We rent automated luggage stores to hotels and stations, where units run all day and move to a new site every few years. We need a six-axis robot arm on a pedestal, with its tool, to take luggage boxes out of a wall of lockers and put them back.

1. Quantity 1,000 a year. Price aim: 40,000 euros each, without the control cabinet.
2. Payload 50 kg at the tool flange; reach 2,061 mm from the vertical axis to the wrist centre, as our locker layouts assume.
3. Our box is 600 wide, 400 high and 645 mm deep, and weighs up to 30 kg loaded. Under its floor are two tunnels, 64 wide, 36 high, 424 deep and 300 mm apart. Each has a 12.2 mm hole in its roof, 27 mm behind the box's front.
4. Lockers stand all round, their fronts 1.7 m from the arm's vertical axis and their floors 0.5 to 2.2 m above ground.
5. Speed: at least 150°/s on the three main axes and 220°/s on the wrist axes.
6. Return to a taught position within 0.2 mm at the flange.
7. If power fails, neither the arm nor the box may drop.
8. Mechanical stops on the three main axes must hold a loaded runaway at full speed.
9. Floor fixing within 750 x 750 mm. Total mass under 900 kg, and no single lift over 620 kg.
10. It runs from our standard cabinet: 200 V three-phase servo outputs for six motors, a 5 V serial line for each motor's position sensor, and 24 V for brakes and signals.
11. Tool face to ISO 9409-1-80-6-M8, so that we can change tools.
12. A technician can change a motor or the position-memory battery on site without re-teaching the lockers.
13. Indoor use, 5 to 40 °C. No lubricant may drip on luggage.

## Design

**What the lockers ask of the links**

I start with reach. The shoulder axis stands 145 mm ahead of the vertical axis, the lower arm is 870 long, and the wrist lies 1,025 along and 210 above the elbow. That gives 145 + 870 + √(1025² + 210²) = 2,061 mm.

The flange looks 30° down when the box is level, so the box's underside hangs about 168 below the wrist centre. For a locker floor at 2.2 m the wrist must be at 2,368, and about 1,400 out. With the arm on the floor the shoulder would be at 540, and at that height the links would reach only about 720 out. A 750 pedestal lifts the shoulder to 1,290, and the wrist then needs 1,654 of the 1,916 that the stretched links give. For the lowest locker, with the box drawn back far enough to turn, the elbow folds to about -50° of its -80°.

**Where the motors go**

Bend and twist motors at the wrist would be simplest to drive. But each weighs 7.5 kg, and moving two of them 1.03 m out, from the elbow to the wrist, adds 15 x 9.81 x 1.03 = 152 N m at the shoulder. So all three wrist motors sit above the elbow, on a plate at the back of its casing, 84 mm from the forearm's axis. The front wheel turns the forearm. The other two drive a 25 mm tube and a 15 mm shaft inside it, and mitre and spur gears carry the motion across the wrist.

The lower arm could be a fork or single-sided. A fork needs a second bearing at each hub and blocks the motors' swing. I choose one side, because the reducers' own main bearings are meant to carry the joint. The arm's inner face moves from 117 to 175 mm off the mid-plane in its upper half; the nearest motor's flank is at 149, so a straight arm would be hit.

**Torque, axis by axis**

The large motors give 23.5 N m, the elbow's 8.3 and the wrist's 5.4. I take 0.85 for a reducer and 0.96 for a gear pair.

- Turn: 35 x 100/30 to 1. The reducer limits it to about 1,900 N m, 4,900 at peak. With an estimated 630 kg m² stretched, it reaches full speed in 3.14 x 630 / 4,900 = 0.4 s.
- Shoulder: 23.5 x 162 x 0.85 = 3,236, rated 3,200 N m. A payload at the flange takes 50 x 9.81 x 2.09 = 1,025. With the links and tool, my mass list comes to almost exactly 3,200. Only the 8,000 peak is in reserve.
- Elbow: 8.3 x 161 x 0.85 = 1,136, rated 1,130. The payload takes 50 x 9.81 x 1.22 = 598, and I estimate about 1,100 with all else beyond the elbow, so little is in reserve here too.
- Bend: a 30 kg box 0.62 m from the axis takes 183 N m and the tool about 24, against 310. Roll sees the same 207 against 300.
- Twist: the box's centre can lie 0.32 m off the axis, so about 94 N m against 170.

All six reducers are bought cycloidal units. Gear play ahead of them is divided by their ratio: 0.2 mm at the turn gear's 100 mm radius, over 35, is 0.13 mm at the flange.

**Links and their processes**

At 1,000 a year a pattern pays, and a casting gives the hollow, cranked shapes that a weldment would need many seams and a jig for. The base is grey iron; head, lower arm and elbow casing are ductile iron, sand cast with cores. The lower arm's cranked half is about 198 x 80 with 11 mm walls. As a plain box, its section modulus is about 256,000 mm³, so even the whole shoulder peak bends it at only 31 MPa in its own plane. Forearm, wrist housing and tilting body are A356, because iron there would be over 2.5 times as heavy at the end of the lever.

Gears are case-hardened 16MnCr5. The mitre teeth are straight, and a shim behind each gear sets its mesh. Both forearm shafts are located at the wrist and slide on keys at the rear, so that the aluminium can grow.

The pedestal is a welded 6 mm column. Filling it with concrete would add 0.488² x 0.702 x 2,400 = 401 kg and break the mass limit. The arm bolts to it with eight M20 screws and two dowels, so the two lift separately.

**Stops that still allow a full circle**

A fixed block on axis 1 would cost its own width in travel. Instead a dog under the head swings a lever against one of two cheeks, 3° past ±180°. At the dog's 205 mm radius the drive's peak is 4,900 / 0.205 = 24 kN. The shoulder has a mild steel pin in a polyurethane sleeve, 213 mm from its axis (38 kN), and the elbow a steel bow that meets aluminium buffers at 111 mm (25 kN). Pin and buffers deform in a crash and are renewed.

**Holding the box**

Two aluminium tines, 24 mm square, enter the tunnels low. With their 10 mm pins they are 34 high in 36. They then lift the pins into the roof holes. One pin is a diamond, so the pitch has play. Each tine carries 147 N and is weakest at its pin's hole, 295 mm short of the box's centre: 43.4 N m over about 1,690 mm³ is 26 MPa at rest. Fatigue at that notch, in all-day work, is still to be worked out. A bolt beside each tine, sprung shut, goes in just above the tunnel's floor, so the box can't rise off the pins with power off. Tray, gussets and cheeks are milled aluminium plate.

**Cables**

The harness rises through the hollow first axis, in a tube of 65 bore, with 1,225 mm of free length to share the twist. Led round the outside, it would have to wrap the base. It then climbs the lower arm's outer side in split clamps, all sawn from the same two extrusions. The tool cable ends on a slip ring at the flange, so twist winds up nothing.

**Building and servicing**

The turntable is built first and set on the pedestal; then come shoulder drive, lower arm, the benched elbow and forearm, the benched wrist, harness and tool. Every axis has holes for a setting pin or gauge that is meant to find its zero after a motor change; for twist, tool and slip ring must come off first. Two battery sockets feed the encoders through diodes, so the new pack goes in before the old one comes out. Grease rooms have lip seals, O-rings and plugs.

**Check against the brief**

1. Price: not costed; the 40,000 euros need quotes before release. Castings, one large motor size for two axes, one small type for three, and flat or folded brackets serve it.
2. Reach met, 2,061 mm. Payload not shown: on estimated masses there is no continuous reserve at the shoulder and little at the elbow. Weighed parts and the mean torque of a day's locker work must settle it, or these axes need stronger motors.
3. Box: met on torque. The fit is to be tested, because the pins enter and leave the tunnels with only 2 mm to spare in height.
4. Lockers: met on link geometry; clearances are to be tested.
5. Speed: met by the gear ratios, 178°/s or more on the main axes and 250°/s or more at the wrist, with motors at up to about 4,810 of 5,000 rpm. Under full load it is to be tested: lifting the stretched arm that fast takes 3,200 x 3.1 = 9.9 kW at the shoulder, for moments only, from a 3.7 kW motor. Its torque curve on 200 V must show 23 N m at the 4,050 rpm that 150°/s takes, or the motor must change.
6. Repeatability: to be tested.
7. Power failure: missed as long as the shoulder's brake isn't settled, and then to be tested. All motors have sprung brakes and the bolts are sprung shut, but the supplier must confirm the brakes' torque; the shoulder's has to hold up to 3,200 / 162 = 20 N m. To stop an arm that is sinking at full speed it must give more than that. How much has to be worked out before release, from the inertia of arm and rotor and the angle through which the arm may still sink. The model names no brake torque.
8. Stops: missed on axis 1. A stretched, loaded runaway carries ½ x 630 x 3.14² = 3.1 kJ, and I estimate that the stop takes about 1 kJ before its screws shear. The whole circle must be fenced. Before release the stop also needs a wider block with room for crushable buffers, to take the 3.1 kJ and the drive's push at a force that its screws can bear. The model still has the narrower block, without these buffers. The shoulder's pin is drawn to take 2.4 kJ and the elbow's buffers 660 J; whether that stops a loaded runaway with the drive pushing has to be worked out. All three need a crash test.
9. Floor and mass: met, with a 660 mm square foot, 748 kg in all and 550 kg for the arm, to be confirmed by weighing.
10. Cabinet: met on voltages and connections. At rated torque the shoulder's motor draws 34 A through 40 A contacts, so heating in the harness is to be tested. The buyer must say whether the cabinet's outputs give that, and 85 A at peak.
11. Tool face: met, with six M8 on an 80 mm circle, but each new tool also needs two holes for the M3 screws that turn the slip ring with it.
12. Battery: met. Motor change: missed. Axis 1's setting pin has 0.02 mm of play either way at 220 mm radius: 0.2 mm either way at the flange. It needs a tapered pin and hole. On axes 2, 4 and 6 the gauge's two holes lie in line along the axis, so the gauge can swing as the joint turns; one hole of each pair must move well off that line. Then all need a test against the 0.2 mm.
13. Temperature and leakage: to be tested.

Some weak spots stay open. Near a full turn of the forearm the tool cable bends to about 45 mm radius, too tight for a full life; it needs a longer loop, or a roll limit in the controller. With a box on, the controller must stop the bend before the box meets the forearm. The supplier must still confirm the reducers' tilting moments: 8,820 N m at turn, 7,050 at the shoulder, 2,940 at the elbow, 1,400 at roll, 1,660 at bend and 780 at twist.

design.py (build123d, millimetres) builds the pieces and their assembly, and ends with product, the parts list, where each made piece names the folder of its shop programs. Its other words: bodies: what moves as one, the first standing still; joins: how the copies of a body hold; joints: a tree, each at 0 in the pose drawn; stops: copies that meet at the end of a range; couples: gears, screws, belts and cables; followers: pushed along until they touch; order: each copy with the way it comes from, and how far; show: about six seconds of the product at work; stands: false if it is held, hung or bolted down; mounted: what a wall, door or bench holds; yearly: how many are made in a year; spec: the ratings, loads, sizes and flows of such a product; drives: what moves each axis; tools: tool points with their payload; harnesses: wires and cables with their ends, holds and runs, cut to length; tolerances: datums, sizes and fits that matter, by piece. Part 1 of 6:

FILE: design.py
"""Six-axis handling arm, 50 kg payload and 2,061 mm reach, on a pedestal, with a tool for luggage boxes."""

import math
from bisect import bisect
from collections import namedtuple
from functools import cache
from itertools import accumulate

from build123d import *


# ---------------------------------------------------------------- axes and pose

PEDESTAL_H = 750  # floor to mounting face
SHOULDER_X, SHOULDER_Z = 145, 540
ARM_L = 870
ELBOW_RISE = 210  # axis 3 to the forearm's centre line
FOREARM_L = 1025
FLANGE_L = 175
ARM_LEAN = -46  # from upright, forward positive
FOREARM_PITCH = 22  # above level
TOOL_DROOP = 30  # the flange looks down by this much when the tool is level
ELBOW_ANGLE = FOREARM_PITCH + ARM_LEAN
BEND_ANGLE = FOREARM_PITCH + TOOL_DROOP

BASE = Pos(0, 0, PEDESTAL_H)  # base and head: on axis 1, in the mounting face
ARM = BASE * Pos(SHOULDER_X, 0, SHOULDER_Z) * Rot(0, ARM_LEAN, 0)  # on axis 2, z up the arm
CASING = ARM * Pos(0, 0, ARM_L) * Rot(0, -ELBOW_ANGLE, 0) * Pos(0, 0, ELBOW_RISE)  # on axis 4, above the elbow
WRIST = CASING * Pos(FOREARM_L, 0, 0)
TILT = WRIST * Rot(0, BEND_ANGLE, 0)
FLANGE = TILT * Pos(FLANGE_L, 0, 0)
TOOL = FLANGE * Rot(0, -TOOL_DROOP, 0)
SHOULDER = (SHOULDER_X, SHOULDER_Z)  # x, z on the head
ARM_TOP = (0, ARM_L)  # x, z on the lower arm
ELBOW = (0, -ELBOW_RISE)  # x, z on the casing

# ---------------------------------------------------------------- standards and the forms in which sizes are listed

DRAFT, BLEND = 1.5, 4
LEAD_IN = 0.5
RAMP_L, RAMP_RISE = 3, 1.1  # 20 degree lead-in of a bore that an O-ring enters, ISO 3601-2
CHIP_ROOM = 4  # width of the groove that a blind keyway runs out into
DRILL_POINT = 0.18  # of the diameter: a carbide drill of 140 degrees
SLIP = 0.04  # off the diameter of a pilot or a sliding shaft
SPIGOT_PLAY = 0.1  # off the large spigots of the reducers
SEAT = 0.01  # interference of a bearing ring that is pressed (k5, M6), and play of one that slides (g6, H7)
WARM_GRIP = 0.03  # interference of steel in the wrist's aluminium where the load reverses, so that the seat has no play when it is warm
PRESS = 0.01  # off the bore of a keyed gear that is pressed onto such a shaft
SHIM = 0.5  # behind each mitre gear; picked in steps of 0.05 to set its mesh
BACKLASH, MITRE_BACKLASH = 0.04, 0.024  # of a mesh in the wrist, in modules: 0.06 mm; half comes off each gear
MOTOR_BACKLASH = 0.1  # of a motor's pinion and its wheel: the centres may close by 0.2 mm, 0.27 at axis 1, for the play of the pilots and for runout
FACE_GROOVE_W, FACE_GROOVE_DEPTH, FACE_CORD = 2.7, 1.55, 2  # O-ring in the output face of a reducer
ZERO_PIN, WRIST_ZERO_PIN = 8, 6  # setting pins that find each axis's zero again
DOWEL_GRIP, DOWEL_PLAY = 0.03, 0.02  # reamed under where a pin stays, over where it slides in
DOWEL_ZONE = 0.04  # position tolerance of dowel holes that work in pairs
PITCH = {3: 0.5, 4: 0.7, 5: 0.8, 6: 1, 8: 1.25, 10: 1.5, 12: 1.75, 16: 2, 20: 2.5}
CLEARANCE = {3: 3.4, 4: 4.5, 5: 5.5, 6: 6.6, 8: 9, 10: 11, 12: 13.5, 16: 17.5, 20: 22}
HEAD_D = {3: 5.5, 4: 7, 5: 8.5, 6: 10, 8: 13, 10: 16, 12: 18, 16: 24, 20: 30}  # ISO 4762
SOCKET_AF = {3: 2.5, 4: 3, 5: 4, 6: 5, 8: 6, 10: 8, 12: 10, 16: 14, 20: 17}
COUNTERBORE = {4: 8, 5: 10, 6: 11, 8: 14.5, 10: 17.5, 12: 20, 16: 26}
SIDES = {"+X": (1, 0, 0), "-X": (-1, 0, 0), "+Y": (0, 1, 0), "-Y": (0, -1, 0), "+Z": (0, 0, 1), "-Z": (0, 0, -1)}

Holes = namedtuple("Holes", "name out spots d depth thread pitch thread_depth screw sink reamed", defaults=(0, 0, 0, 0, 0, False))
Pocket = namedtuple("Pocket", "name side mouth floor centre d corners cored fit ramp", defaults=(None, 0, False, False))
Track = namedtuple("Track", "name side mouth floor centre r width start end")  # a round-ended groove along an arc
Turned = namedtuple("Turned", "outside inside grooves reliefs", defaults=((), (), ()))  # (d, z) points; grooves outside and reliefs inside: (root d, z from, z to)
Spur = namedtuple("Spur", "module teeth start end backlash", defaults=(MOTOR_BACKLASH,))
Mitre = namedtuple("Mitre", "module teeth face")  # apex at the origin, body along +z
Key = namedtuple("Key", "shaft width length middle")  # a round-ended feather key, on the +x side
Block = namedtuple("Block", "side start end corners cuts")  # a milled outline between two levels
Sheet = namedtuple("Sheet", "t corners holes windows tapped folds", defaults=((), (), (), ()))  # holes and tapped: (x, y, d)
Fold = namedtuple("Fold", "start end angle flap")  # the flap's x runs from start to end, its y away to the left
KEY_DEPTHS = {4: (4, 2.5), 5: (5, 3), 6: (6, 3.5), 8: (7, 4), 10: (8, 5)}  # width: height, depth in the shaft


def polar(r, angle, centre=(0, 0)):
    return centre[0] + r * math.cos(math.radians(angle)), centre[1] + r * math.sin(math.radians(angle))


def ring(pcd, count, first=0, centre=(0, 0)):
    return [polar(pcd / 2, first + 360 * k / count, centre) for k in range(count)]


def clusters(r, offsets, first, centre=(0, 0)):
    """Three like groups of screws, one between each two cranks of a reducer."""
    return [polar(r, first + 120 * k + offset, centre) for k in range(3) for offset in offsets]


def grid(us, vs):
    return [(u, v) for u in us for v in vs]


def oblong(u0, u1, v0, v1, r=0):
    return [(u0, v0, r), (u1, v0, r), (u1, v1, r), (u0, v1, r)]


def pear(big, small, length):
    """Round a circle at the origin and a smaller one toward -x, as corners with radii."""
    turn = 90 + math.degrees(math.asin((big - small) / length))
    front = [(*polar(big / math.cos(math.radians(turn / 3)), turn * k / 3), big) for k in (-2, 0, 2)]
    back = [(*polar(small / math.cos(math.radians(90 - turn / 2)), 180 + k * (90 - turn / 2), (-length, 0)), small) for k in (-1, 1)]
    return front + back


def bow(r, width, half, bevel):
    """A bar along an arc, as corners with radii; its flat ends are turned by bevel from the radius."""
    def side(out):
        x, y = polar(out * width / 2 / math.cos(math.radians(bevel)), half + bevel, polar(r, half))
        return [(x, -out * y), ((x * x + y * y) / x, 0, math.hypot(x, y) - 1), (x, out * y)]

    return side(1) + side(-1)


def keyhole(r, width, length):
    """A round head at the origin with a square-ended shank toward -x, as corners with radii."""
    half = [*((*polar(r / math.cos(math.radians(22.5)), angle), r) for angle in (22.5, 67.5, 112.5)), (width / 2 - r * math.sqrt(2), width / 2, 3.2), (-length, width / 2)]
    return half + [(x, -y, *radius) for x, y, *radius in half[::-1]]


def sized(spots, d):
    return [(*spot, d) for spot in spots]


def point(side, level, spot=(0, 0)):
    """A spot on a face: (y, z) on an X face, (x, z) on a Y face, (x, y) on a Z face."""
    u, v = spot[:2]
    return {"X": (level, u, v), "Y": (u, level, v), "Z": (u, v, level)}[side[1]]


def facing(side, level=0, spot=(0, 0)):
    return Plane(point(side, level, spot), x_dir=(0, 1, 0) if side[1] == "X" else (1, 0, 0), z_dir=SIDES[side])


def along(side, level=0, spot=(0, 0), spin=0):
    """Where a round piece lies whose z points to that side."""
    return facing(side, level, spot).location * Rot(0, 0, spin)


def drilled(name, side, level, spots, d, depth, reamed=False):
    return Holes(name, SIDES[side], [point(side, level, s) for s in spots], d, depth, reamed=reamed)


def zero_hole(side, level, spot, depth, pin=ZERO_PIN):
    return drilled("zero hole", side, level, [spot], pin + DOWEL_PLAY, depth, True)


def passing(name, side, level, spots, screw, depth, sink=0):
    return drilled(name, side, level, spots, CLEARANCE[screw], depth)._replace(screw=screw, sink=sink)


def tapped(name, side, level, spots, thread, depth, pitch=None):
    pitch = pitch or PITCH[thread]
    return drilled(name, side, level, spots, round(thread - pitch + 0.01, 1), depth + 3 * pitch)._replace(thread=thread, pitch=pitch, thread_depth=depth)


def shallow(holes):
    """Tapped holes in the wall of a grease room: drilled no deeper than the tap needs, so that they stay blind."""
    return holes._replace(depth=round(holes.thread_depth + 1.6 * holes.pitch, 1))


def grease_port(side, level, spots, depth):
    """For a DIN 906 M10 x 1 plug."""
    return tapped("grease ports", side, level, spots, 10, 11, 1)._replace(depth=depth)


def seat(name, side, mouth, floor, d, centre=(0, 0), cored=0):
    """A bore that fits, with a lead-in."""
    return Pocket(name, side, mouth, floor, centre, d, None, cored, True)


def sealed(bore):
    """A seat that an O-ring enters."""
    return bore._replace(ramp=True)


def recess(name, side, mouth, floor, d, centre=(0, 0), cored=0):
    return Pocket(name, side, mouth, floor, centre, d, None, cored)


def flat(name, side, mouth, floor, corners):
    return Pocket(name, side, mouth, floor, None, 0, corners)


def steps(start, *lands):
    """Lands (diameter, end) one after the other, as (d, z) points."""
    ends = [start, *(end for _, end in lands)]
    return [(d, z) for k, (d, _) in enumerate(lands) for z in ends[k:k + 2]]


def key_floor(key):
    return key.shaft / 2 - KEY_DEPTHS[key.width][1]


def key_roof(key):
    return key_floor(key) + KEY_DEPTHS[key.width][0] + 0.3


def run_out(key, floor, mouth=-1):
    """The relief at the floor of a blind bore, deeper than its keyway, in which the slotting tool ends its stroke."""
    return math.ceil(2 * math.hypot(key_roof(key), key.width / 2)), *sorted((floor, floor + mouth * CHIP_ROOM))


def tip_d(gear):
    return gear.module * (gear.teeth + 2)


def centres(a, b):
    return a.module * (a.teeth + b.teeth) / 2


def mitre_point(gear, height, inner=False):
    """(d, z) of a point on a tooth's end, so many modules above the pitch cone."""
    r = gear.module * gear.teeth / 2
    lift, shrink = height * gear.module / math.sqrt(2), 1 - inner * gear.face / (r * math.sqrt(2))
    return round(2 * (r + lift) * shrink, 2), round((r - lift) * shrink, 2)


def mitre_blank(gear, *lands):
    """Face cone, rim and back of a mitre gear, then the lands of its hub."""
    heel, back = mitre_point(gear, MITRE_ADDENDUM), math.ceil(mitre_point(gear, -MITRE_DEDENDUM)[1] + 1)
    return [mitre_point(gear, MITRE_ADDENDUM, True), heel, (heel[0], back), *steps(back, *lands)]


# ---------------------------------------------------------------- motors: AC servos with brake and absolute encoder

Motor = namedtuple("Motor", "square plate body length spigot pcd screw key shaft_l draw power signal plug")  # power, signal: a socket's mouth and its way along z
LARGE_MOTOR = Motor(180, 18, 225, 265, 114.3, 200, 12, Key(35, 10, 40, 46), 70, 8, (150, 0, -140, 1), (106, 34, -232, 1), "M40")
SHOULDER_MOTOR = LARGE_MOTOR._replace(power=(118, 0, -150, -1), signal=(68, 0, -258, -1))
ELBOW_MOTOR = Motor(130, 12, 185, 215, 110, 145, 8, Key(22, 6, 25, 33), 50, 6, (84, 0, -80, -1), (53, 0, -216, -1), "M23")
WRIST_MOTOR = Motor(130, 12, 165, 195, 110, 145, 8, Key(19, 6, 20, 20), 34, 6, (84, 0, -100, -1), (53, 0, -196, -1), "M23")
SOCKET_BOXES = {"M40": 46, "M23": 34, "M17": 22}
SPIGOT_H, DRAW_DEPTH, MOTOR_BEARING_W = 4, 20, 10
DRAW_SEALS = {"Shoulder": (8, 12, 1), "Elbow": (6, 10, 1)}  # DIN 7603 rings, so that no grease passes the lip seal through the shaft

# ---------------------------------------------------------------- pedestal and base

PEDESTAL_W, PEDESTAL_WALL = 500, 6
TOP_W, TOP_T, TOP_STOCK = 560, 28, 30  # faced flat once the pedestal is welded
FOOT_W, FOOT_T = 660, 20
ANCHORS = grid((-295, 295), (-295, 295))
BASE_HALF, BASE_T = 228, 30
BASE_TOP, BASE_BACK = 186, -232
BASE_BOLTS = [(x, side * y) for x, y in ((-200, 160), (-120, 200), (120, 200), (185, 200)) for side in (-1, 1)]
BASE_DOWELS, BASE_DOWEL_D, BASE_DOWEL_L = [(205, -120), (-60, 205)], 12, 30
BASE_PLAN = [(-BASE_HALF, -178, 20), (-172, -BASE_HALF, 20), (BASE_HALF, -BASE_HALF, 30), (BASE_HALF, BASE_HALF, 30), (-172, BASE_HALF, 20), (-BASE_HALF, 178, 20)]
BASE_BELL = [(0, 20), (177.5, 20), (173, 190), (0, 190)]  # r, z
BASE_ROOM = [(0, -40), (162, -40), (159, 112, 20), (137, 140), (135, 225), (0, 225)]
BASE_RIBS, BASE_RIB = (50, 130, 230, 310), [(160, 20), (222, 20), (212, 110, 80), (196, 160, 14), (160, 168)]
BASE_WINDOW = oblong(-85, 85, 30, 130, 15)  # cable way into the connector box
BOX_FIXINGS = grid((-106, 106), (55, 150))
EARTH_AT, EARTH_TAG_T = (-40, 151), 1
FOOT_SCREW_AT = (-180, -184)  # for the cell's bonding strap
WASHER_D, WASHER_T = 37, 3  # ISO 7089 M20

# The harness's loose turn slides in a polypropylene tray, which shuts the base below and keeps it off the cast wall
GLIDE_TOP, GLIDE_R, GLIDE_SPOTS = 11, 176, ring(338, 8, 22.5)
GLIDE_FLOOR = Sheet(5, oblong(-GLIDE_R, GLIDE_R, -GLIDE_R, GLIDE_R, GLIDE_R), sized(GLIDE_SPOTS, 5))
GLIDE_WALL_R, GLIDE_WALL_T, GLIDE_WALL_H, GLIDE_SWEEP = 157, 3, 90, 310  # open at the window, whose edges it covers

# Stop of axis 1: a dog under the head swings a lever against one of two cheeks, 3 degrees past either end of the travel
STOP_BLOCK_HALF = 82
RIDGE_PLAN, RIDGE_TOP = oblong(-231, -192, -STOP_BLOCK_HALF - 2, STOP_BLOCK_HALF + 2, 8), 196  # the base carries the stop over the connector box
RIDGE_SPOTS = grid([-211], (-68, -26, 26, 68))
TURN_ZERO = (-214, -50)  # a pin goes down through the head's table into the base
DOG_AT, DOG_D, DOG_L, DOG_END = (205, 0), 25, 50, 232
LEVER_AT, LEVER_L, LEVER_BOSS_R, LEVER_NOSE_R, LEVER_SWING = (-342, 0), 146, 30, 10, 15
LEVER_FLOOR, LEVER_TOP, LEVER_PLAY, CHEEKS_X = 226, 249.5, 0.05, (-292, -224)
PIVOT_SHANK, PIVOT_GRIP, PIVOT_D, PIVOT_HEAD_D, PIVOT_HEAD = 25, 0.055, 30, 38, LEVER_TOP - 3  # pressed in, H7/u6
FLAG_AT, FLAG_D, FLAG_L = (-60, 0), 12, 45


def cheek_face(x):
    """How far from the middle the lever's flank lies when it is swung over."""
    lean = math.asin((LEVER_BOSS_R - LEVER_NOSE_R) / LEVER_L) - math.radians(LEVER_SWING)
    return (LEVER_BOSS_R - (x - LEVER_AT[0]) * math.sin(lean)) / math.cos(lean)


STOP_BLOCK_HOLES = passing("screws", "+Z", LEVER_FLOOR, RIDGE_SPOTS, 12, LEVER_FLOOR - RIDGE_TOP, 12.5)
STOP_BLOCK_UNDER, STOP_HEEL_X = 216.5, (-229, -194)  # its heel stands before the connector box, and the rest lies over it
STOP_BLOCK_SIDE = [(STOP_HEEL_X[1], STOP_BLOCK_HALF, 6), (CHEEKS_X[0], STOP_BLOCK_HALF, 4), (CHEEKS_X[0], LEVER_BOSS_R - 4, 8.5), (LEVER_AT[0] - LEVER_BOSS_R + 4, LEVER_BOSS_R - 4, LEVER_BOSS_R - 5)]
STOP_BLOCK_PLAN = STOP_BLOCK_SIDE + [(x, -y, r) for x, y, r in STOP_BLOCK_SIDE[::-1]]
STOP_BLOCK_CUTS = [
    flat("heel", "-Z", RIDGE_TOP - 4, RIDGE_TOP, oblong(-238, -186, -94, 94, 11)),
    flat("way of the dog", "+Z", LEVER_FLOOR + 4, LEVER_FLOOR, oblong(CHEEKS_X[1], -186, -94, 94, 8.5)),
    flat("tail", "+Z", LEVER_FLOOR + 4, LEVER_FLOOR, oblong(-380, CHEEKS_X[0], -50, 50, 8.5)),
    flat("way of the lever", "+Z", LEVER_TOP, LEVER_FLOOR, [(x, side * cheek_face(x), 8.5) for side in (1, -1) for x in (CHEEKS_X[1] + 14, CHEEKS_X[0] - 12)[::side]]),
    STOP_BLOCK_HOLES, drilled("way of the setting pin", "+Z", LEVER_FLOOR, [TURN_ZERO], 10, LEVER_FLOOR - RIDGE_TOP + 1),
    seat("pivot seat", "+Z", LEVER_FLOOR, STOP_BLOCK_UNDER - 1, PIVOT_SHANK, LEVER_AT)]
STOP_LEVER = Block("+Z", LEVER_FLOOR + LEVER_PLAY, LEVER_TOP, pear(LEVER_BOSS_R, LEVER_NOSE_R, LEVER_L), [
    recess("pivot head", "+Z", LEVER_TOP, PIVOT_HEAD - LEVER_PLAY, PIVOT_HEAD_D + 1), seat("pivot bore", "+Z", PIVOT_HEAD - LEVER_PLAY, LEVER_FLOOR - 1, PIVOT_D),
    drilled("flag pin", "+Z", LEVER_TOP, [FLAG_AT], FLAG_D - DOWEL_GRIP, 13, True)])
STOP_PIVOT = Turned(steps(STOP_BLOCK_UNDER, (PIVOT_SHANK + PIVOT_GRIP, LEVER_FLOOR), (PIVOT_D - 2 * SLIP, PIVOT_HEAD), (PIVOT_HEAD_D, LEVER_TOP)))

# ---------------------------------------------------------------- axis 1

TURN_SPIGOT, TURN_OUT = 284, 258
TURN_CASE_SPOTS, TURN_OUT_SPOTS = ring(323, 16, 11.25), ring(236, 12, 13)
TUBE_D, TUBE_SPOTS, CENTRE_SPOTS = 75, ring(94, 4, 45), ring(110, 6)
Reducer = namedtuple("Reducer", "case case_holes output output_holes input input_holes key face_ring")  # z = 0 on the mounting face, +z toward the output
OUTPUT_RING, TURN_RING = 71, 214  # bores of the O-rings that keep the grease from the output screws
ROLL_RING, BEND_RING = 125, 107  # these lie outside the output screws, whose heads are in the grease
# Fresh grease goes in at the head, down past the cranks into a groove at the reducer's foot, and out by a pipe through the base's wall
SUMP_Z, DRAIN_L = -20, 40
TURN_DRAIN = grease_port("+Y", TURN_SPIGOT / 2, [(0, SUMP_Z)], 12)
TURN_GREASE_WAYS = [drilled("crank rooms", "+Z", 72, ring(160, 2, 90), 16, 77 - SUMP_Z), *(drilled("way to the groove", side, way * 133, [(0, SUMP_Z)], 9, 53) for side, way in (("-Y", -1), ("+Y", 1)))]
TURN_REDUCER = Reducer(
    Turned(steps(-36, (TURN_SPIGOT - SPIGOT_PLAY, 0), (347, 24), (300, 62)), steps(-36, (266, -10), (258, 30), (285, 62))),
    [passing("case screws", "+Z", 24, TURN_CASE_SPOTS, 12, 24), TURN_DRAIN],
    Turned(steps(-36, (265.9, -10.05), (257, 30.05), (TURN_SPIGOT - SPIGOT_PLAY, 72)), [(TUBE_D + 2 * RAMP_RISE, -36), *steps(RAMP_L - 36, (TUBE_D, -12), (100.1, 72))], [(259, SUMP_Z - 5, SUMP_Z + 5)]),
    [passing("head screws", "-Z", -36, TURN_OUT_SPOTS, 12, 108), tapped("tube screws", "-Z", -36, TUBE_SPOTS, 6, 14), *TURN_GREASE_WAYS],
    Turned(steps(-11.9, (100, 96), (130, 114), (90 - SLIP, 118)), steps(-11.9, (80, 118))),
    [tapped("gear screws", "+Z", 114, CENTRE_SPOTS, 8, 14)], None, TURN_RING)
BASE_BOLT_HOLES = passing("mounting holes", "+Z", BASE_T, BASE_BOLTS, 20, BASE_T)
BASE_DOWEL_HOLES = drilled("dowels", "-Z", 0, BASE_DOWELS, BASE_DOWEL_D + DOWEL_PLAY, BASE_DOWEL_L / 2 + 3, True)
BASE_CUTS = [
    flat("mounting face", "-Z", -4, 0, oblong(-244, 244, -244, 244, 12)),
    recess("glide floor seat", "-Z", 0, GLIDE_TOP, 2 * GLIDE_R + 2, cored=320), tapped("glide screws", "-Z", GLIDE_TOP, GLIDE_SPOTS, 4, 9),
    recess("reducer face", "+Z", 190, BASE_TOP, 372, cored=266),
    recess("room round the reducer", "+Z", BASE_TOP, 146, TURN_SPIGOT - 1, cored=266),
    seat("reducer seat", "+Z", BASE_TOP, 148, TURN_SPIGOT, cored=TURN_SPIGOT - 1),
    *[recess("washer face", "+Z", 44, BASE_T, WASHER_D + 3, spot) for spot in BASE_BOLTS],
    flat("connector box face", "-X", BASE_BACK - 8, BASE_BACK, oblong(-145, 145, -15, RIDGE_TOP + 4, 12)),
    flat("stop face", "+Z", RIDGE_TOP + 5, RIDGE_TOP, oblong(-238, -186, -96, 96, 11)),
    tapped("stop screws", "+Z", RIDGE_TOP, RIDGE_SPOTS, 12, 25), zero_hole("+Z", RIDGE_TOP, TURN_ZERO, 16),
    BASE_BOLT_HOLES, BASE_DOWEL_HOLES, drilled("way of the drain pipe", "+Y", 174, [(0, BASE_TOP + SUMP_Z)], 17, 34),
    tapped("reducer screws", "+Z", BASE_TOP, TURN_CASE_SPOTS, 12, 25),
    tapped("box screws", "-X", BASE_BACK, BOX_FIXINGS, 8, 16),
    tapped("earth screw", "-X", BASE_BACK, [EARTH_AT], 6, 14), tapped("foot screw", "+Z", BASE_T + 2, [FOOT_SCREW_AT], 6, 14)]
CABLE_TUBE = Turned(steps(144, (108, 150), (TUBE_D - SLIP, 360)), steps(144, (65, 360)), [(TUBE_D - 3.2, 158, 160.65), (TUBE_D - 3.2, 346, 348.65)])
BUSH_BORE, BUSH_LIP, BUSH_L = 58, 8, 16  # a nylon bush in each mouth of the tube
TUBE_HOLES = passing("flange screws", "-Z", 144, TUBE_SPOTS, 6, 6)
CENTRE_TEETH, TURN_TEETH = Spur(2, 100, 304, 324), Spur(2, 30, 84, 108)
CENTRE_GEAR = Turned(steps(300, (130, 304), (tip_d(CENTRE_TEETH), 324)), steps(300, (90, 314), (170, 324)))
CENTRE_HOLES = passing("screws", "+Z", 314, CENTRE_SPOTS, 8, 14)
TURN_PINION = Turned(steps(22, (50, 84), (tip_d(TURN_TEETH), 108)), steps(22, (35, 70), (9, 98), (16, 108)), reliefs=[run_out(LARGE_MOTOR.key, LARGE_MOTOR.shaft_l)])  # z from the motor's face
TURN_MOTOR_ANGLE, TOWER_TOP = 118, 410
TURN_MOTOR_AT = polar(centres(CENTRE_TEETH, TURN_TEETH), TURN_MOTOR_ANGLE)

# ---------------------------------------------------------------- axes 2 and 3

SHOULDER_FACE, SHOULDER_BACK, SHOULDER_OUT, SHOULDER_WEB = -75, 4, -122, -162  # y
SHOULDER_SPIGOT, SHOULDER_PILOT, SHOULDER_PCD = 284, 245, 304
SHOULDER_SMALL, SHOULDER_LARGE = (110, (-33, -20, -7, 7, 20, 33), 90), (86, (-11, 11), 90)  # clusters of M10 and M16
SHOULDER_KEY = Key(28, 8, 28, 96)
SHOULDER_REDUCER = Reducer(
    Turned(steps(-53, (278, -16), (SHOULDER_SPIGOT - SPIGOT_PLAY, 0), (325, 23), (280, 36)), steps(-53, (250, -32), (240, 8), (246, 36)), [(SHOULDER_SPIGOT - 4.8, -10, -6)]),
    [passing("case screws", "+Z", 23, ring(SHOULDER_PCD, 16, 11.25), 12, 23)],
    Turned(steps(-53, (249.9, -32.05), (239, 8.05), (SHOULDER_PILOT - SPIGOT_PLAY, 47)), steps(-53, (56.1, 47))),
    [tapped("arm screws", "+Z", 47, clusters(*SHOULDER_SMALL), 10, 20), tapped("arm bolts", "+Z", 47, clusters(*SHOULDER_LARGE), 16, 26)],
    Turned(steps(-21, (56, 15)), steps(-21, (SHOULDER_KEY.shaft, 15))), [], SHOULDER_KEY, OUTPUT_RING)
ELBOW_FACE, ELBOW_BACK, ELBOW_OUT, ELBOW_WEB = -85, -30, -128, -180  # y
ELBOW_SPIGOT, ELBOW_PILOT, ELBOW_PCD = 200, 182, 222
ELBOW_SMALL, ELBOW_LARGE, ELBOW_INNER = (81, (-28, 28), 30), (68, (-14, 14), 30), (50, (0,), 30)  # clusters of M10 and M12
ELBOW_KEY = Key(22, 6, 20, 72)
# Stop of axis 3: a steel bow, held to the reducer's case by one dowel and two of its screws, runs in a track in the arm's hub. One degree past either end of the travel it meets
# an aluminium buffer, which holds the drive's peak (25 kN); at full speed it is crushed by 13 mm, at 75 kN at most, takes 660 J and is then renewed
ELBOW_TRAVEL, TRACK_Y = (-80, 161), (-120, -134)
BOW_MIDDLE, BOW_HALF, BOW_GAP, BOW_W, BOW_Z, BOW_SEAT = 45, 27.5, 1, 18, (20, 48), 38
BOW_SPOTS = [polar(ELBOW_PCD / 2, angle) for angle in (-11.25, 11.25)]
BOW_DOWEL_ANGLE, BOW_DOWEL_D, BOW_DOWEL_L = 20, 12, 30  # near one end, so that the far screw keeps the bow in line with its track
BUFFER_L, BUFFER_W, BUFFER_T = 40, 12, 13.5
BUFFER_SPAN = 2 * math.degrees(math.asin(BUFFER_L / ELBOW_PCD))
ELBOW_REDUCER = Reducer(
    Turned(steps(-36, (194, -16), (ELBOW_SPIGOT - SPIGOT_PLAY, 0), (244, 20), (198, 33)), steps(-36, (176, -20), (166, 10), (183, 33)), [(ELBOW_SPIGOT - 4.8, -10, -6)]),
    [passing("case screws", "+Z", 20, ring(ELBOW_PCD, 16, 11.25), 10, 20),
     drilled("pin hole", "+Z", 20, [polar(ELBOW_PCD / 2, BOW_MIDDLE + BOW_DOWEL_ANGLE)], BOW_DOWEL_D + DOWEL_PLAY, 20, True)],
    Turned(steps(-36, (175.9, -20.05), (165, 10.05), (ELBOW_PILOT - SPIGOT_PLAY, 43)), steps(-36, (46.1, 43))),
    [tapped("arm screws", "+Z", 43, clusters(*ELBOW_SMALL), 10, 18), tapped("arm bolts", "+Z", 43, clusters(*ELBOW_LARGE) + clusters(*ELBOW_INNER), 12, 20)],
    Turned(steps(-11, (46, 17)), steps(-11, (ELBOW_KEY.shaft, 17))), [], ELBOW_KEY, OUTPUT_RING)
BOW_HOLES = passing("screws", "+Z", BOW_SEAT, BOW_SPOTS, 10, BOW_SEAT - BOW_Z[0])
ELBOW_STOP = Block("+Z", *BOW_Z, bow(ELBOW_PCD / 2, BOW_W, BOW_HALF, BUFFER_SPAN / 2), [
    *(recess("screw seat", "+Z", BOW_Z[1], BOW_SEAT, BOW_W + 4, spot) for spot in BOW_SPOTS), BOW_HOLES,
    drilled("dowel", "-Z", BOW_Z[0], [polar(ELBOW_PCD / 2, BOW_DOWEL_ANGLE)], BOW_DOWEL_D - DOWEL_GRIP, BOW_DOWEL_L / 2 + 1, True)])
STOP_TRACK = Track("stop track", "+Y", *TRACK_Y, ARM_TOP, ELBOW_PCD / 2, BOW_W + 2, *(BOW_MIDDLE + end + way * (BOW_HALF + BOW_GAP + BUFFER_SPAN) for end, way in zip(ELBOW_TRAVEL, (-1, 1))))
BUFFER_SPOTS = [polar(STOP_TRACK.r, angle, ARM_TOP) for angle in (STOP_TRACK.start, STOP_TRACK.end)]
BUFFER_HOLE = passing("screw", "+Z", BUFFER_T, [(0, 0)], 4, BUFFER_T, 4.5)
ELBOW_BUFFER = Block("+Z", 0, BUFFER_T, keyhole(STOP_TRACK.width / 2 - 0.1, BUFFER_W, BUFFER_L), [BUFFER_HOLE])

# Adapters (z from the casting toward the motor) and input shafts (z from the motor's face)
Adapter = namedtuple("Adapter", "motor t pilot seal shape")
SHOULDER_ADAPTER = Adapter(LARGE_MOTOR, 20, 96, (50, 72, 12), Turned(steps(-6, (96 - SLIP, 0), (226, 20)), steps(-6, (60, -2), (72, 15), (LARGE_MOTOR.spigot, 20))))
ELBOW_ADAPTER = Adapter(ELBOW_MOTOR, 14, 80, (42, 60, 12), Turned(steps(-12, (80 - SLIP, 0), (164, 14)), steps(-12, (50, -9), (60, 9), (ELBOW_MOTOR.spigot, 14))))
SHOULDER_INPUT = Turned(steps(8, (50, 76), (SHOULDER_KEY.shaft - SLIP, 114)), steps(8, (35, 70), (9, 114)), reliefs=[run_out(LARGE_MOTOR.key, LARGE_MOTOR.shaft_l)])
ELBOW_INPUT = Turned(steps(8, (42, 56), (ELBOW_KEY.shaft - SLIP, 86)), steps(8, (22, 50), (6.6, 86)), reliefs=[run_out(ELBOW_MOTOR.key, ELBOW_MOTOR.shaft_l)])


def adapter_holes(adapter):
    motor = adapter.motor
    return [passing("adapter screws", "+Z", adapter.t, ring(motor.pcd, 2), 6, adapter.t, 7), passing("motor screws", "+Z", adapter.t, ring(motor.pcd, 4, 45), motor.screw, adapter.t)]


def adapter_seat(adapter, level, wall, thread_depth, centre):
    """What a casting needs on its +y face to take an adapter and its motor."""
    motor = adapter.motor
    return [recess("adapter face", "+Y", level + 5, level, adapter.shape.outside[-1][0] + 6, centre, adapter.pilot - 14),
            seat("adapter seat", "+Y", level, level - wall - 1, adapter.pilot, centre, adapter.pilot - 14),
            shallow(tapped("adapter screws", "+Y", level, ring(motor.pcd, 2, 0, centre), 6, thread_depth)),
            shallow(tapped("motor screws", "+Y", level, ring(motor.pcd, 4, 45, centre), motor.screw, thread_depth))]


# ---------------------------------------------------------------- turning head

TABLE_Z, DECK_Z, GEAR_CASE_TOP = (251, 292), (251, 332), 360
TABLE_ROUNDS = ((-10, 200), (-62, 185))  # x, r
GEAR_CASE_R = 134
PAD_X, PAD_Y, PAD_W, PAD_TOP = 105, 235, 46, 324  # pads for the transport forks
PAD_SPOTS = grid((-PAD_X, PAD_X), (272, 312))
UPRIGHT_R = 171
FOOT_ROWS = [  # height, back, front, near side, far side, fullness (far, near): the upright narrows to a waist, swells to a nose and spreads into the deck
    (258, -60, 214, -146, 146, (2, 2), 0), (278, -60, 236, -146, 146, (2, 2.1), 0), (295, -60, 268, -140, 136, (2, 2.4), 0), (312, -50, 286, -126, 116, (2, 3), 0),
    (328, -30, 282, -110, 94, (2, 3.8), 0), (344, 10, 267, -92, 73, (2, 4.8), 0), (360, 44, 253, -80, 55, (2.2, 6), 0), (380, 50, 249, -74, 37, (2.6, 7), 0),
    (402, 34, 257, -73, 20, (3, 7), 0), (424, 18, 272, -72, 8, (4, 7), 0), (446, 8, 282, -70, 5, (4, 7), 0)]
FOOT_PLANE = Plane((0, 0, 0), x_dir=(0, 0, 1), z_dir=(0, 1, 0))
FOOT_ROOM = [(300, 126, 226, -84, 70, 2.5, 0), (322, 126, 242, -80, 56, 2.5, 0), (346, 126, 230, -64, 36, 3, 0), (372, 126, 216, -52, 18, 3, 0)]  # cored out from the gear room
FOOT_WINDOW = oblong(-38, 34, 306, 326, 9)  # y, z
STOP_CRADLE = polar(213, -51.8, SHOULDER)  # the forward stop is milled in the waist
STOP_SEAT = [(-100, 523, 8), (-100, 499, 12), (-30, 486, 40), (0, 456), (0, 523)]  # the rear stop
GEAR_DOME = [(0, 280), (180, 280), (180, 288), (GEAR_CASE_R + 2, 294, 22), (GEAR_CASE_R - 2, GEAR_CASE_TOP + 1, 28), (0, GEAR_CASE_TOP + 1)]  # r, z
CABLE_BAY = [(45, 0, 8), (42, 68, 34), (-85, 0, 40)]  # the tower stands back from the harness, open to the top and flared the way that it leans
TOWER_PLAN = [(-186, 0), (-182, 150, 25), (-30, 236, 25), (62, 90, 25), (65, 0), *CABLE_BAY]
GEAR_ROOM_D, PINION_FLOOR = 210, 296  # bored round the centre gear; cored 6 under the pinion
GEAR_ROOM = [(0, 210), (102, 210), (102, 338, 8), (33, 340), (33, 391), (0, 391)]  # r, z
GUARD_SPOTS = grid((-117, -98), [-130])
BRACKET_SPOTS = [(-PAD_X, -195), (-PAD_X, -165)]
DECK_SPOTS, DECK_SEAT = grid((-36, -12, 12, 36), [-160]), 325  # screws for the user's equipment
DOG_BOSS = [(176, TABLE_Z[0]), (230, TABLE_Z[0], 4), (230, 290, 4), (176, 290)]  # x, z
SHOULDER_ZERO = (-56, -140)  # y: with the arm upright, a two-pin gauge goes from the front into head and arm
SHOULDER_PORTS = grease_port("+Y", 8, [polar(127, angle, SHOULDER) for angle in (60, -20)], 31)
TURN_PORTS = [grease_port("-X", -GEAR_CASE_R, [(-30, 318)], 40), grease_port("+Z", GEAR_CASE_TOP - 2, [(-10, -72)], 24)]  # inlet, and vent for the first filling
GATE_X = -205
HEAD_CUTS = [
    flat("gate stub", "-Z", 246, 253.5, oblong(GATE_X - 30, GATE_X + 30, -8, 34, 11)),
    recess("underside", "-Z", 249, 254, 330, cored=200),
    seat("turn reducer pilot", "-Z", 254, TURN_OUT, TURN_SPIGOT, cored=200),
    recess("gear room", "-Z", TURN_OUT, CENTRE_TEETH.end + 4, GEAR_ROOM_D, cored=200),
    recess("cable tube mouth", "-Z", 336, 341, 92, cored=62),
    sealed(seat("cable tube seat", "-Z", 341, 362, TUBE_D, cored=62)),
    shallow(tapped("turn reducer screws", "-Z", TURN_OUT, TURN_OUT_SPOTS, 12, 26)),
    seat("stop dog seat", "-Z", TABLE_Z[0], DOG_END + DOG_L, DOG_D - DOWEL_GRIP, DOG_AT),
    zero_hole("+Z", TABLE_Z[1], TURN_ZERO, 42), zero_hole("+X", SHOULDER_X + UPRIGHT_R, (SHOULDER_ZERO[0], SHOULDER_Z), 14),
    flat("deck face", "+Z", DECK_Z[1], DECK_SEAT, oblong(-50, 50, -173, -147, 11)), tapped("deck screws", "+Z", DECK_SEAT, DECK_SPOTS, 12, 24),
    flat("motor face", "+Z", TOWER_TOP + 10, TOWER_TOP, [(-198, -12, 12), (-198, 165, 12), (-28, 252, 12), (76, 95, 12), (76, 21, 12), (-40, 21), (-78, 2.3, 12), (-104, 2.3), (-104, -12, 12)]),
    seat("motor seat", "+Z", TOWER_TOP, TOWER_TOP - 5, LARGE_MOTOR.spigot, TURN_MOTOR_AT),
    recess("pinion way", "+Z", TOWER_TOP - 5, 376, 72, TURN_MOTOR_AT),
    tapped("turn motor screws", "+Z", TOWER_TOP, ring(LARGE_MOTOR.pcd, 4, TURN_MOTOR_ANGLE + 45, TURN_MOTOR_AT), 12, 21),
    flat("bracket face", "+Z", 346, PAD_TOP, [(-141, -250, 11), (-70, -250, 11), (-70, -128, 11), (-86, -102, 11), (-141, -92, 11)]),
    tapped("bracket screws", "+Z", PAD_TOP, BRACKET_SPOTS, 8, 15),
    tapped("guard screws", "+Z", PAD_TOP, GUARD_SPOTS, 8, 15),
    recess("stop cradle", "-Y", -100, -31, 68, STOP_CRADLE),
    recess("shoulder face", "-Y", SHOULDER_FACE - 4, SHOULDER_FACE, 350, SHOULDER, 266),
    recess("room round the reducer", "-Y", SHOULDER_FACE, -20.5, SHOULDER_SPIGOT - 2, SHOULDER, 262),
    sealed(seat("shoulder reducer seat", "-Y", SHOULDER_FACE, SHOULDER_FACE + 18, SHOULDER_SPIGOT, SHOULDER, SHOULDER_SPIGOT - 2)),
    tapped("shoulder reducer screws", "-Y", SHOULDER_FACE, ring(SHOULDER_PCD, 16, 11.25, SHOULDER), 12, 36),
    *adapter_seat(SHOULDER_ADAPTER, SHOULDER_BACK, 24, 15, SHOULDER),
    *[flat("fork pad", side, way * (PAD_Y + 4), way * PAD_Y, oblong(x - 34, x + 34, 245, 338, 11)) for side, way in (("-Y", -1), ("+Y", 1)) for x in (-PAD_X, PAD_X)],
    tapped("fork screws", "-Y", -PAD_Y, PAD_SPOTS, 12, 20), tapped("fork screws", "+Y", PAD_Y, PAD_SPOTS, 12, 20),
    SHOULDER_PORTS, *TURN_PORTS]

# ---------------------------------------------------------------- lower arm

ARM_WALL, ARM_FULLNESS = 11, 7
SHOULDER_HUB_R, ELBOW_HUB_R = 164, 124
ARM_SECTIONS = [  # along the arm, outer y, inner y, half width; cranked outward so that the wrist motors pass
    (-SHOULDER_HUB_R, -208, -117, SHOULDER_HUB_R), (40, -214, -117, 159), (100, -229, -117, 139), (170, -235, -117, 114), (240, -235, -117, 102),
    (330, -235, -119, 99), (400, -243, -140, 99), (480, -255, -170, 99), (560, -255, -175, 99), (650, -255, -175, 101), (730, -253, -172, 109),
    (785, -232, -160, 116), (835, -203, -142, 120), (880, -186, -138, 116)]
ARM_ROWS = [(z, y0, y1, -half, half, ARM_FULLNESS, 0) for z, y0, y1, half in ARM_SECTIONS]
ARM_PLANE = Plane((0, 0, 0), x_dir=(0, 0, 1), z_dir=(-1, 0, 0))
SHOULDER_DISH, ELBOW_DISH = 138, 102  # radii of the hollows for the screw heads
RIM_ANGLES, RIM_FACE = (0, -60, -120, 180), -210
RIM_BOSSES = [polar(153, angle) for angle in RIM_ANGLES]
RIM_RIB = oblong(128, 160, -9, 9, 7)  # inside the rim, under each boss
ELBOW_RIM_SPOTS = [polar(113, angle, ARM_TOP) for angle in (60, 120)]
LOWER_SADDLE_Z, LOWER_SADDLE_Y = 278, -237
UPPER_SADDLE_Z, UPPER_SADDLE_Y = 555, -257
SADDLE_SCREWS = (-45, 45)
SHOULDER_SCREW_HOLES = passing("shoulder screws", "-Y", SHOULDER_WEB, clusters(*SHOULDER_SMALL), 10, 40, 16)
SHOULDER_BOLT_HOLES = passing("shoulder bolts", "-Y", SHOULDER_WEB, clusters(*SHOULDER_LARGE), 16, 40, 17)
ELBOW_SCREW_HOLES = passing("elbow screws", "-Y", ELBOW_WEB, clusters(*ELBOW_SMALL, ARM_TOP), 10, 52, 11)
ELBOW_BOLT_HOLES = passing("elbow bolts", "-Y", ELBOW_WEB, clusters(*ELBOW_LARGE, ARM_TOP) + clusters(*ELBOW_INNER, ARM_TOP), 12, 52, 13)
GREASE_WAY = -148  # a drilling from the rim joins the elbow's outlets to the middle of its reducer
ELBOW_PLUG_SPOTS, ELBOW_PLUG_FACE = grid([0], (ARM_L + 50, ARM_L + 73)), ELBOW_WEB + 2
ARM_PORTS = [grease_port("-Y", SHOULDER_WEB, [(0, -20)], 41), grease_port("-Y", ELBOW_PLUG_FACE, ELBOW_PLUG_SPOTS, GREASE_WAY - ELBOW_PLUG_FACE - 1),
             grease_port("+Z", ARM_L + ELBOW_HUB_R, [(0, GREASE_WAY)], 101)]
SWITCH_PAD_X, SWITCH_PAD_SPOTS = -122, grid((-224, -188), [710])
ELBOW_ZERO_R, ELBOW_ZERO_ANGLE = 160, 20  # at this elbow angle a pin goes through the casing's lug into the arm
# Stop of axis 2: a mild steel pin in a polyurethane sleeve meets the head's shelf or waist 1.5 degrees past either end of the travel. It holds the drive's peak (38 kN);
# at full speed it bends, at about 100 kN, takes 2.4 kJ in 8 degrees and is then renewed
STOP_AT, STOP_PIN_D, STOP_BOSS_R = (20, 212), 50, 40
STOP_PAD_D, STOP_PAD_BORE = 66, 48.5  # stretched 3 % onto the pin
STOP_FLOOR, STOP_MOUTH, STOP_PAD_Y = -200, -130, (-114, -34)  # y
STOP_PIN = Turned(steps(STOP_FLOOR, (STOP_PIN_D - SLIP, STOP_PAD_Y[1]), (STOP_PIN_D + 4, STOP_PAD_Y[1] + 4)))
STOP_PIN_THREAD = tapped("draw screw", "-Z", STOP_FLOOR, [(0, 0)], 10, 20)
STOP_PIN_HOLE = passing("stop pin screw", "-Y", ARM_SECTIONS[3][1], [STOP_AT], 10, STOP_FLOOR - ARM_SECTIONS[3][1], 11)
ARM_CUTS = [
    recess("room for the pin to bend", "+Y", -112, STOP_MOUTH, STOP_PIN_D + 12, STOP_AT), seat("stop pin seat", "+Y", STOP_MOUTH, STOP_FLOOR, STOP_PIN_D, STOP_AT), STOP_PIN_HOLE,
    recess("shoulder hub face", "+Y", -106, -114, 340),
    seat("shoulder pilot", "+Y", -114, SHOULDER_OUT, SHOULDER_PILOT),
    recess("elbow hub face", "+Y", -112, STOP_TRACK.mouth, 262, ARM_TOP),
    seat("elbow pilot", "+Y", -120, ELBOW_OUT, ELBOW_PILOT, ARM_TOP),
    recess("grease pocket", "+Y", ELBOW_OUT, GREASE_WAY - 6, 50, ARM_TOP), STOP_TRACK, tapped("buffer screws", "+Y", STOP_TRACK.floor, BUFFER_SPOTS, 4, 9),
    recess("shoulder web", "-Y", SHOULDER_WEB - 4, SHOULDER_WEB, 250),
    recess("elbow web", "-Y", ELBOW_WEB - 6, ELBOW_WEB, 192, ARM_TOP),
    *[recess("rim boss", "-Y", RIM_FACE - 6, RIM_FACE, 30, spot) for spot in RIM_BOSSES],
    *[recess("rim spot face", "-Y", -194, -184, 30, spot) for spot in ELBOW_RIM_SPOTS],
    *[recess("plug spot face", "-Y", ELBOW_WEB, ELBOW_PLUG_FACE, 20, spot) for spot in ELBOW_PLUG_SPOTS], tapped("rim hole", "-X", -ELBOW_HUB_R, [(-160, ARM_L)], 6, 12),
    *[flat("saddle pad", "-Y", y - 6, y, oblong(-82, 82, z - 26, z + 26, 11)) for z, y in ((LOWER_SADDLE_Z, LOWER_SADDLE_Y), (UPPER_SADDLE_Z, UPPER_SADDLE_Y))],
    tapped("lower saddle screws", "-Y", LOWER_SADDLE_Y, grid(SADDLE_SCREWS, [LOWER_SADDLE_Z]), 6, 18),
    tapped("upper saddle screws", "-Y", UPPER_SADDLE_Y, grid(SADDLE_SCREWS, [UPPER_SADDLE_Z]), 6, 18),
    tapped("rim holes", "-Y", RIM_FACE, RIM_BOSSES, 8, 14), tapped("rim holes", "-Y", -184, ELBOW_RIM_SPOTS, 6, 12),
    tapped("lifting holes", "-Y", ELBOW_WEB, clusters(84, (0,), 30, ARM_TOP), 10, 20),
    tapped("switch pad holes", "-X", SWITCH_PAD_X, SWITCH_PAD_SPOTS, 6, 12),
    zero_hole("+X", SHOULDER_HUB_R, (SHOULDER_ZERO[1], 0), 18), zero_hole("+Y", -173, (0, ARM_L - ELBOW_ZERO_R), 16),
    SHOULDER_SCREW_HOLES, SHOULDER_BOLT_HOLES, ELBOW_SCREW_HOLES, ELBOW_BOLT_HOLES, *ARM_PORTS]

# ---------------------------------------------------------------- elbow casing, wrist motors and axis 4 (x along the forearm)

MOTOR_FACE, PLATE_FACE, GEARBOX_FRONT, ROLL_FACE, ROLL_OUT = 55, 84, 178, 240, 300
CASING_SIDE, CASING_TOP, DRUM_R, NOSE_R = -166, 135, 130, 95
PLATE_PLAN = [(-166, -66, 8), (-12, -70, 12), (-12, -135, 8), (135, -132, 14), (135, 134, 14), (-18, 134, 14), (-166, 66, 8)]  # y, z

GEARBOX_PLAN = [(-170, -65, 6), (-12, -70), (-12, -135), (0, -136), (135, -132, 14), (135, 137.5, 8), (0, 140.5), (-18, 140, 8), (-170, 66, 6)]
GEARBOX_ROOM = [(-148, -46, 20), (-48, -46, 20), (-20, -61, 20), (8, -61, 8), (8, -113, 15), (117, -113, 20), (117, 115, 20), (-12, 115, 20), (-148, 52, 20)]
# The neck from the elbow's drum to the gearbox: a haunch from the nose to the drum's rim, blended on both faces, with a rib behind it
NECK_BACK = PLATE_FACE + 4
HAUNCH = [(NECK_BACK, -30), (228, -30), (206, -108, 45), (152, -132, 40), (116, -212), (NECK_BACK, -212)]  # x, z
HAUNCH_SECTION = [(0, -20), (0, -135), (ELBOW_BACK + 3, -135, 26), (ELBOW_BACK + 3, -270), (-90, -270), (-90, -20)]  # y, z
DRUM_EAR = [(-128, -200), (-130, -100, 10), (-114, -86, 10), (NECK_BACK, -86, 14), (NECK_BACK, -60), (110, -60), (110, -200)]  # x, z
EAR_POCKET = [(-119, -96, 6), (-119, -156, 6), (-59, -96, 6)]  # x, z: cored out from behind
NECK_BLEND = [(-70, -60), (-110, -60), (-110, -66), (ELBOW_FACE + 1.5, -67, 16), (ELBOW_FACE + 1.5, -85), (-70, -85)]  # y, z
NECK_RIB_X, NECK_RIB = (96, 116), [(-34, -125), (-34, -240), (56, -154, 80), (122, -127)]  # y, z
NECK_RIB_FOOT = [(-44, -118), (-44, -242), (-27.3, -242), (-27.3, -135.5, 26), (124, -132), (124, -118)]  # y, z: just under the faces that the rib blends into
PLATE_SPOTS = [(-158, -40), (-158, 40), (-85, 92), (-26, 120), (20, 125), (82, 125), *grid([126], (118, 60, 0, -60, -118)),
               (82, -124), (20, -125), (-3, -100), (-52, -58), (-116, -57)]  # all round the joint, some of them under the motors' flanges
PLATE_DOWELS = [(-158, 0), (126, 30)]
WHEEL_TEETH = {"Twist": Spur(1.5, 64, 86, 98), "Bend": Spur(1.5, 69, 102, 114), "Roll": Spur(1.5, 74, 122, 134)}  # each pinion passes the wheels behind its own
PINION_TEETH = {name: Spur(1.5, 112 - wheel.teeth, wheel.start - 1 - MOTOR_FACE, wheel.end + 1 - MOTOR_FACE) for name, wheel in WHEEL_TEETH.items()}
MOTOR_ANGLES = {"Roll": 180, "Bend": 52.5, "Twist": -52.5}
MOTOR_SPINS = {"Roll": 90, "Bend": 0, "Twist": 0}  # the side that the sockets are on
MOTOR_SPOTS = {name: polar(centres(WHEEL_TEETH[name], PINION_TEETH[name]), angle) for name, angle in MOTOR_ANGLES.items()}
PINION_WEB = 38  # the draw screw bears here
PINIONS = {name: Turned(steps(10, (34, teeth.start), (tip_d(teeth), teeth.end)), steps(10, (19, WRIST_MOTOR.shaft_l), (6.6, PINION_WEB), (16, teeth.end)),
                        reliefs=[run_out(WRIST_MOTOR.key, WRIST_MOTOR.shaft_l)]) for name, teeth in PINION_TEETH.items()}
ROLL_SPIGOT, ROLL_PILOT, ROLL_PCD = 150, 144, 168
ROLL_OUT_SPOTS, ROLL_WHEEL_SPOTS = ring(104, 8, 22.5), ring(72, 6)
ROLL_REDUCER = Reducer(
    Turned(steps(-55, (144, -14), (ROLL_SPIGOT - SLIP, 0), (188, 52)), steps(-55, (130, -35), (122, 25), (145, 52)), [(ROLL_SPIGOT - 3.2, -9, -6.3)]),
    [passing("case screws", "+Z", 52, ring(ROLL_PCD, 12, 15), 8, 52, 9)],
    Turned(steps(-55, (129.9, -35.05), (121, 25.05), (ROLL_PILOT - SLIP, 60)), steps(-55, (56.1, -40), (62.1, -30), (56.1, 40), (34, 60))),
    [passing("forearm screws", "-Z", -55, ROLL_OUT_SPOTS, 8, 115, 12)],
    Turned(steps(-106, (58 - SLIP, -102), (84, -88), (56, -39.95), (62, -30.05), (56, 39.9)), steps(-106, (40, 39.9))),
    [tapped("wheel screws", "-Z", -102, ROLL_WHEEL_SPOTS, 5, 14)], None, ROLL_RING)
OUTRIGGER_SPOTS = grid((112, 150), (-40, 44))
RAIL_Y, RAIL_CLAMP_X = 30, 100
RAIL_SPOTS = [(135, RAIL_Y), (160, RAIL_Y)]
SERVICE_AT, SERVICE_SPOTS = (130, 104), [(-22, 3), (22, 3)]  # user outlet
USER_OUTLET_SOCKET, USER_OUTLET_AIR = (-14, 27), (16, 27)
GEARBOX_PORT = grease_port("+Y", 135, [(130, 60), (130, -90)], 22)
GEARBOX_DRAIN = grease_port("-Z", -66, [(112, -135)], 24)
ELBOW_INLET = grease_port("+Y", ELBOW_BACK + 3, [polar(93, -90, ELBOW)], 22)  # on the motor's side of the reducer, so that fresh grease passes through it
EAR_BOSS = (152, -98)
ZERO_LUG_AT, ZERO_LUG_Y = polar(ELBOW_ZERO_R, -90 - ELBOW_ZERO_ANGLE, ELBOW), (-68, ELBOW_FACE + 1)
ZERO_LUG = [(-78, -300), (-72, -376, 8), (-40, -376, 8), (-26, -324)]  # x, z
TOP_GUARD_Y, TOP_GUARD_SPOTS = -154, grid((115, 140), [79])
PLATE_DOWEL_HOLES = drilled("plate dowels", "-X", PLATE_FACE, PLATE_DOWELS, 6 - DOWEL_GRIP, 12, True)
CASING_CUTS = [
    flat("motor plate face", "-X", PLATE_FACE - 9, PLATE_FACE, [(-182, -71.5, 11), (-14, -71.5), (-14, -148, 11), (147, -148, 11), (147, 154, 11), (-24, 154, 11), (-182, 76, 11)]),
    tapped("plate screws", "-X", PLATE_FACE, PLATE_SPOTS, 6, 16), PLATE_DOWEL_HOLES,
    recess("roll face", "+X", ROLL_FACE + 7, ROLL_FACE, 204, cored=134),
    recess("room round the reducer", "+X", ROLL_FACE, 182, ROLL_SPIGOT - 2, cored=134),
    sealed(seat("roll reducer seat", "+X", ROLL_FACE, ROLL_FACE - 16, ROLL_SPIGOT, cored=ROLL_SPIGOT - 2)),
    tapped("roll reducer screws", "+X", ROLL_FACE, ring(ROLL_PCD, 12, 15), 8, 20),
    recess("elbow face", "-Y", ELBOW_FACE - 4, ELBOW_FACE, 252, ELBOW, 184),
    recess("room round the reducer", "-Y", ELBOW_FACE, -47.5, ELBOW_SPIGOT - 2, ELBOW, 180),
    sealed(seat("elbow reducer seat", "-Y", ELBOW_FACE, ELBOW_FACE + 18, ELBOW_SPIGOT, ELBOW, ELBOW_SPIGOT - 2)),
    tapped("elbow reducer screws", "-Y", ELBOW_FACE, ring(ELBOW_PCD, 16, 11.25, ELBOW), 10, 24),
    *adapter_seat(ELBOW_ADAPTER, ELBOW_BACK, 17, 11, ELBOW),
    flat("outrigger face", "-Y", CASING_SIDE - 5, CASING_SIDE, oblong(66, 192, -78, 82, 11)),
    shallow(tapped("outrigger screws", "-Y", CASING_SIDE, OUTRIGGER_SPOTS, 8, 11)),
    flat("guard face", "-Y", CASING_SIDE, TOP_GUARD_Y, oblong(94, 166, 66, 126, 6.5)), tapped("guard screws", "-Y", TOP_GUARD_Y, TOP_GUARD_SPOTS, 6, 12),
    flat("top face", "+Z", CASING_TOP + 8, CASING_TOP, oblong(66, 192, -46, 148, 11)),
    shallow(tapped("rail screws", "+Z", CASING_TOP, RAIL_SPOTS, 6, 10)),
    shallow(tapped("outlet screws", "+Z", CASING_TOP, [(SERVICE_AT[0] + x, SERVICE_AT[1] + y) for x, y in SERVICE_SPOTS], 5, 10)),
    tapped("lifting hole", "-Y", ELBOW_FACE - 10, [EAR_BOSS], 12, 20), GEARBOX_PORT, GEARBOX_DRAIN, ELBOW_INLET,
    zero_hole("-Y", ZERO_LUG_Y[1], ZERO_LUG_AT, 18), zero_hole("+Y", NOSE_R, (ROLL_FACE - 12, 0), 10, WRIST_ZERO_PIN)]
PLATE_HOLES = passing("plate screws", "-X", MOTOR_FACE, PLATE_SPOTS, 6, PLATE_FACE - MOTOR_FACE, 7)
PLATE_EDGE_HOLES = tapped("edge holes", "-Y", CASING_SIDE, grid([68], (-15, 15)), 5, 8)
END_PLAY = 0.3  # of the two rear wheels and their bearings
MOTOR_PLATE = Block("+X", MOTOR_FACE, PLATE_FACE, PLATE_PLAN, [
    *[seat("motor seat", "-X", MOTOR_FACE, MOTOR_FACE + 5, WRIST_MOTOR.spigot, spot) for spot in MOTOR_SPOTS.values()],
    *[recess("lightening bore", "-X", MOTOR_FACE + 5, PLATE_FACE - 8, WRIST_MOTOR.spigot - 8, spot) for spot in MOTOR_SPOTS.values()],
    *[recess("pinion way", "-X", PLATE_FACE - 8, PLATE_FACE + 0.5, 80, spot) for spot in MOTOR_SPOTS.values()],
    shallow(tapped("motor screws", "-X", MOTOR_FACE, [s for spot in MOTOR_SPOTS.values() for s in ring(WRIST_MOTOR.pcd, 4, 45, spot)], 8, 15)),
    seat("bearing seat", "+X", PLATE_FACE, PLATE_FACE - 7 - END_PLAY, 37 + SEAT), recess("bearing relief", "+X", PLATE_FACE - 7, PLATE_FACE - 8, 33),
    PLATE_HOLES, drilled("dowels", "+X", PLATE_FACE, PLATE_DOWELS, 6 + DOWEL_PLAY, 12, True)])
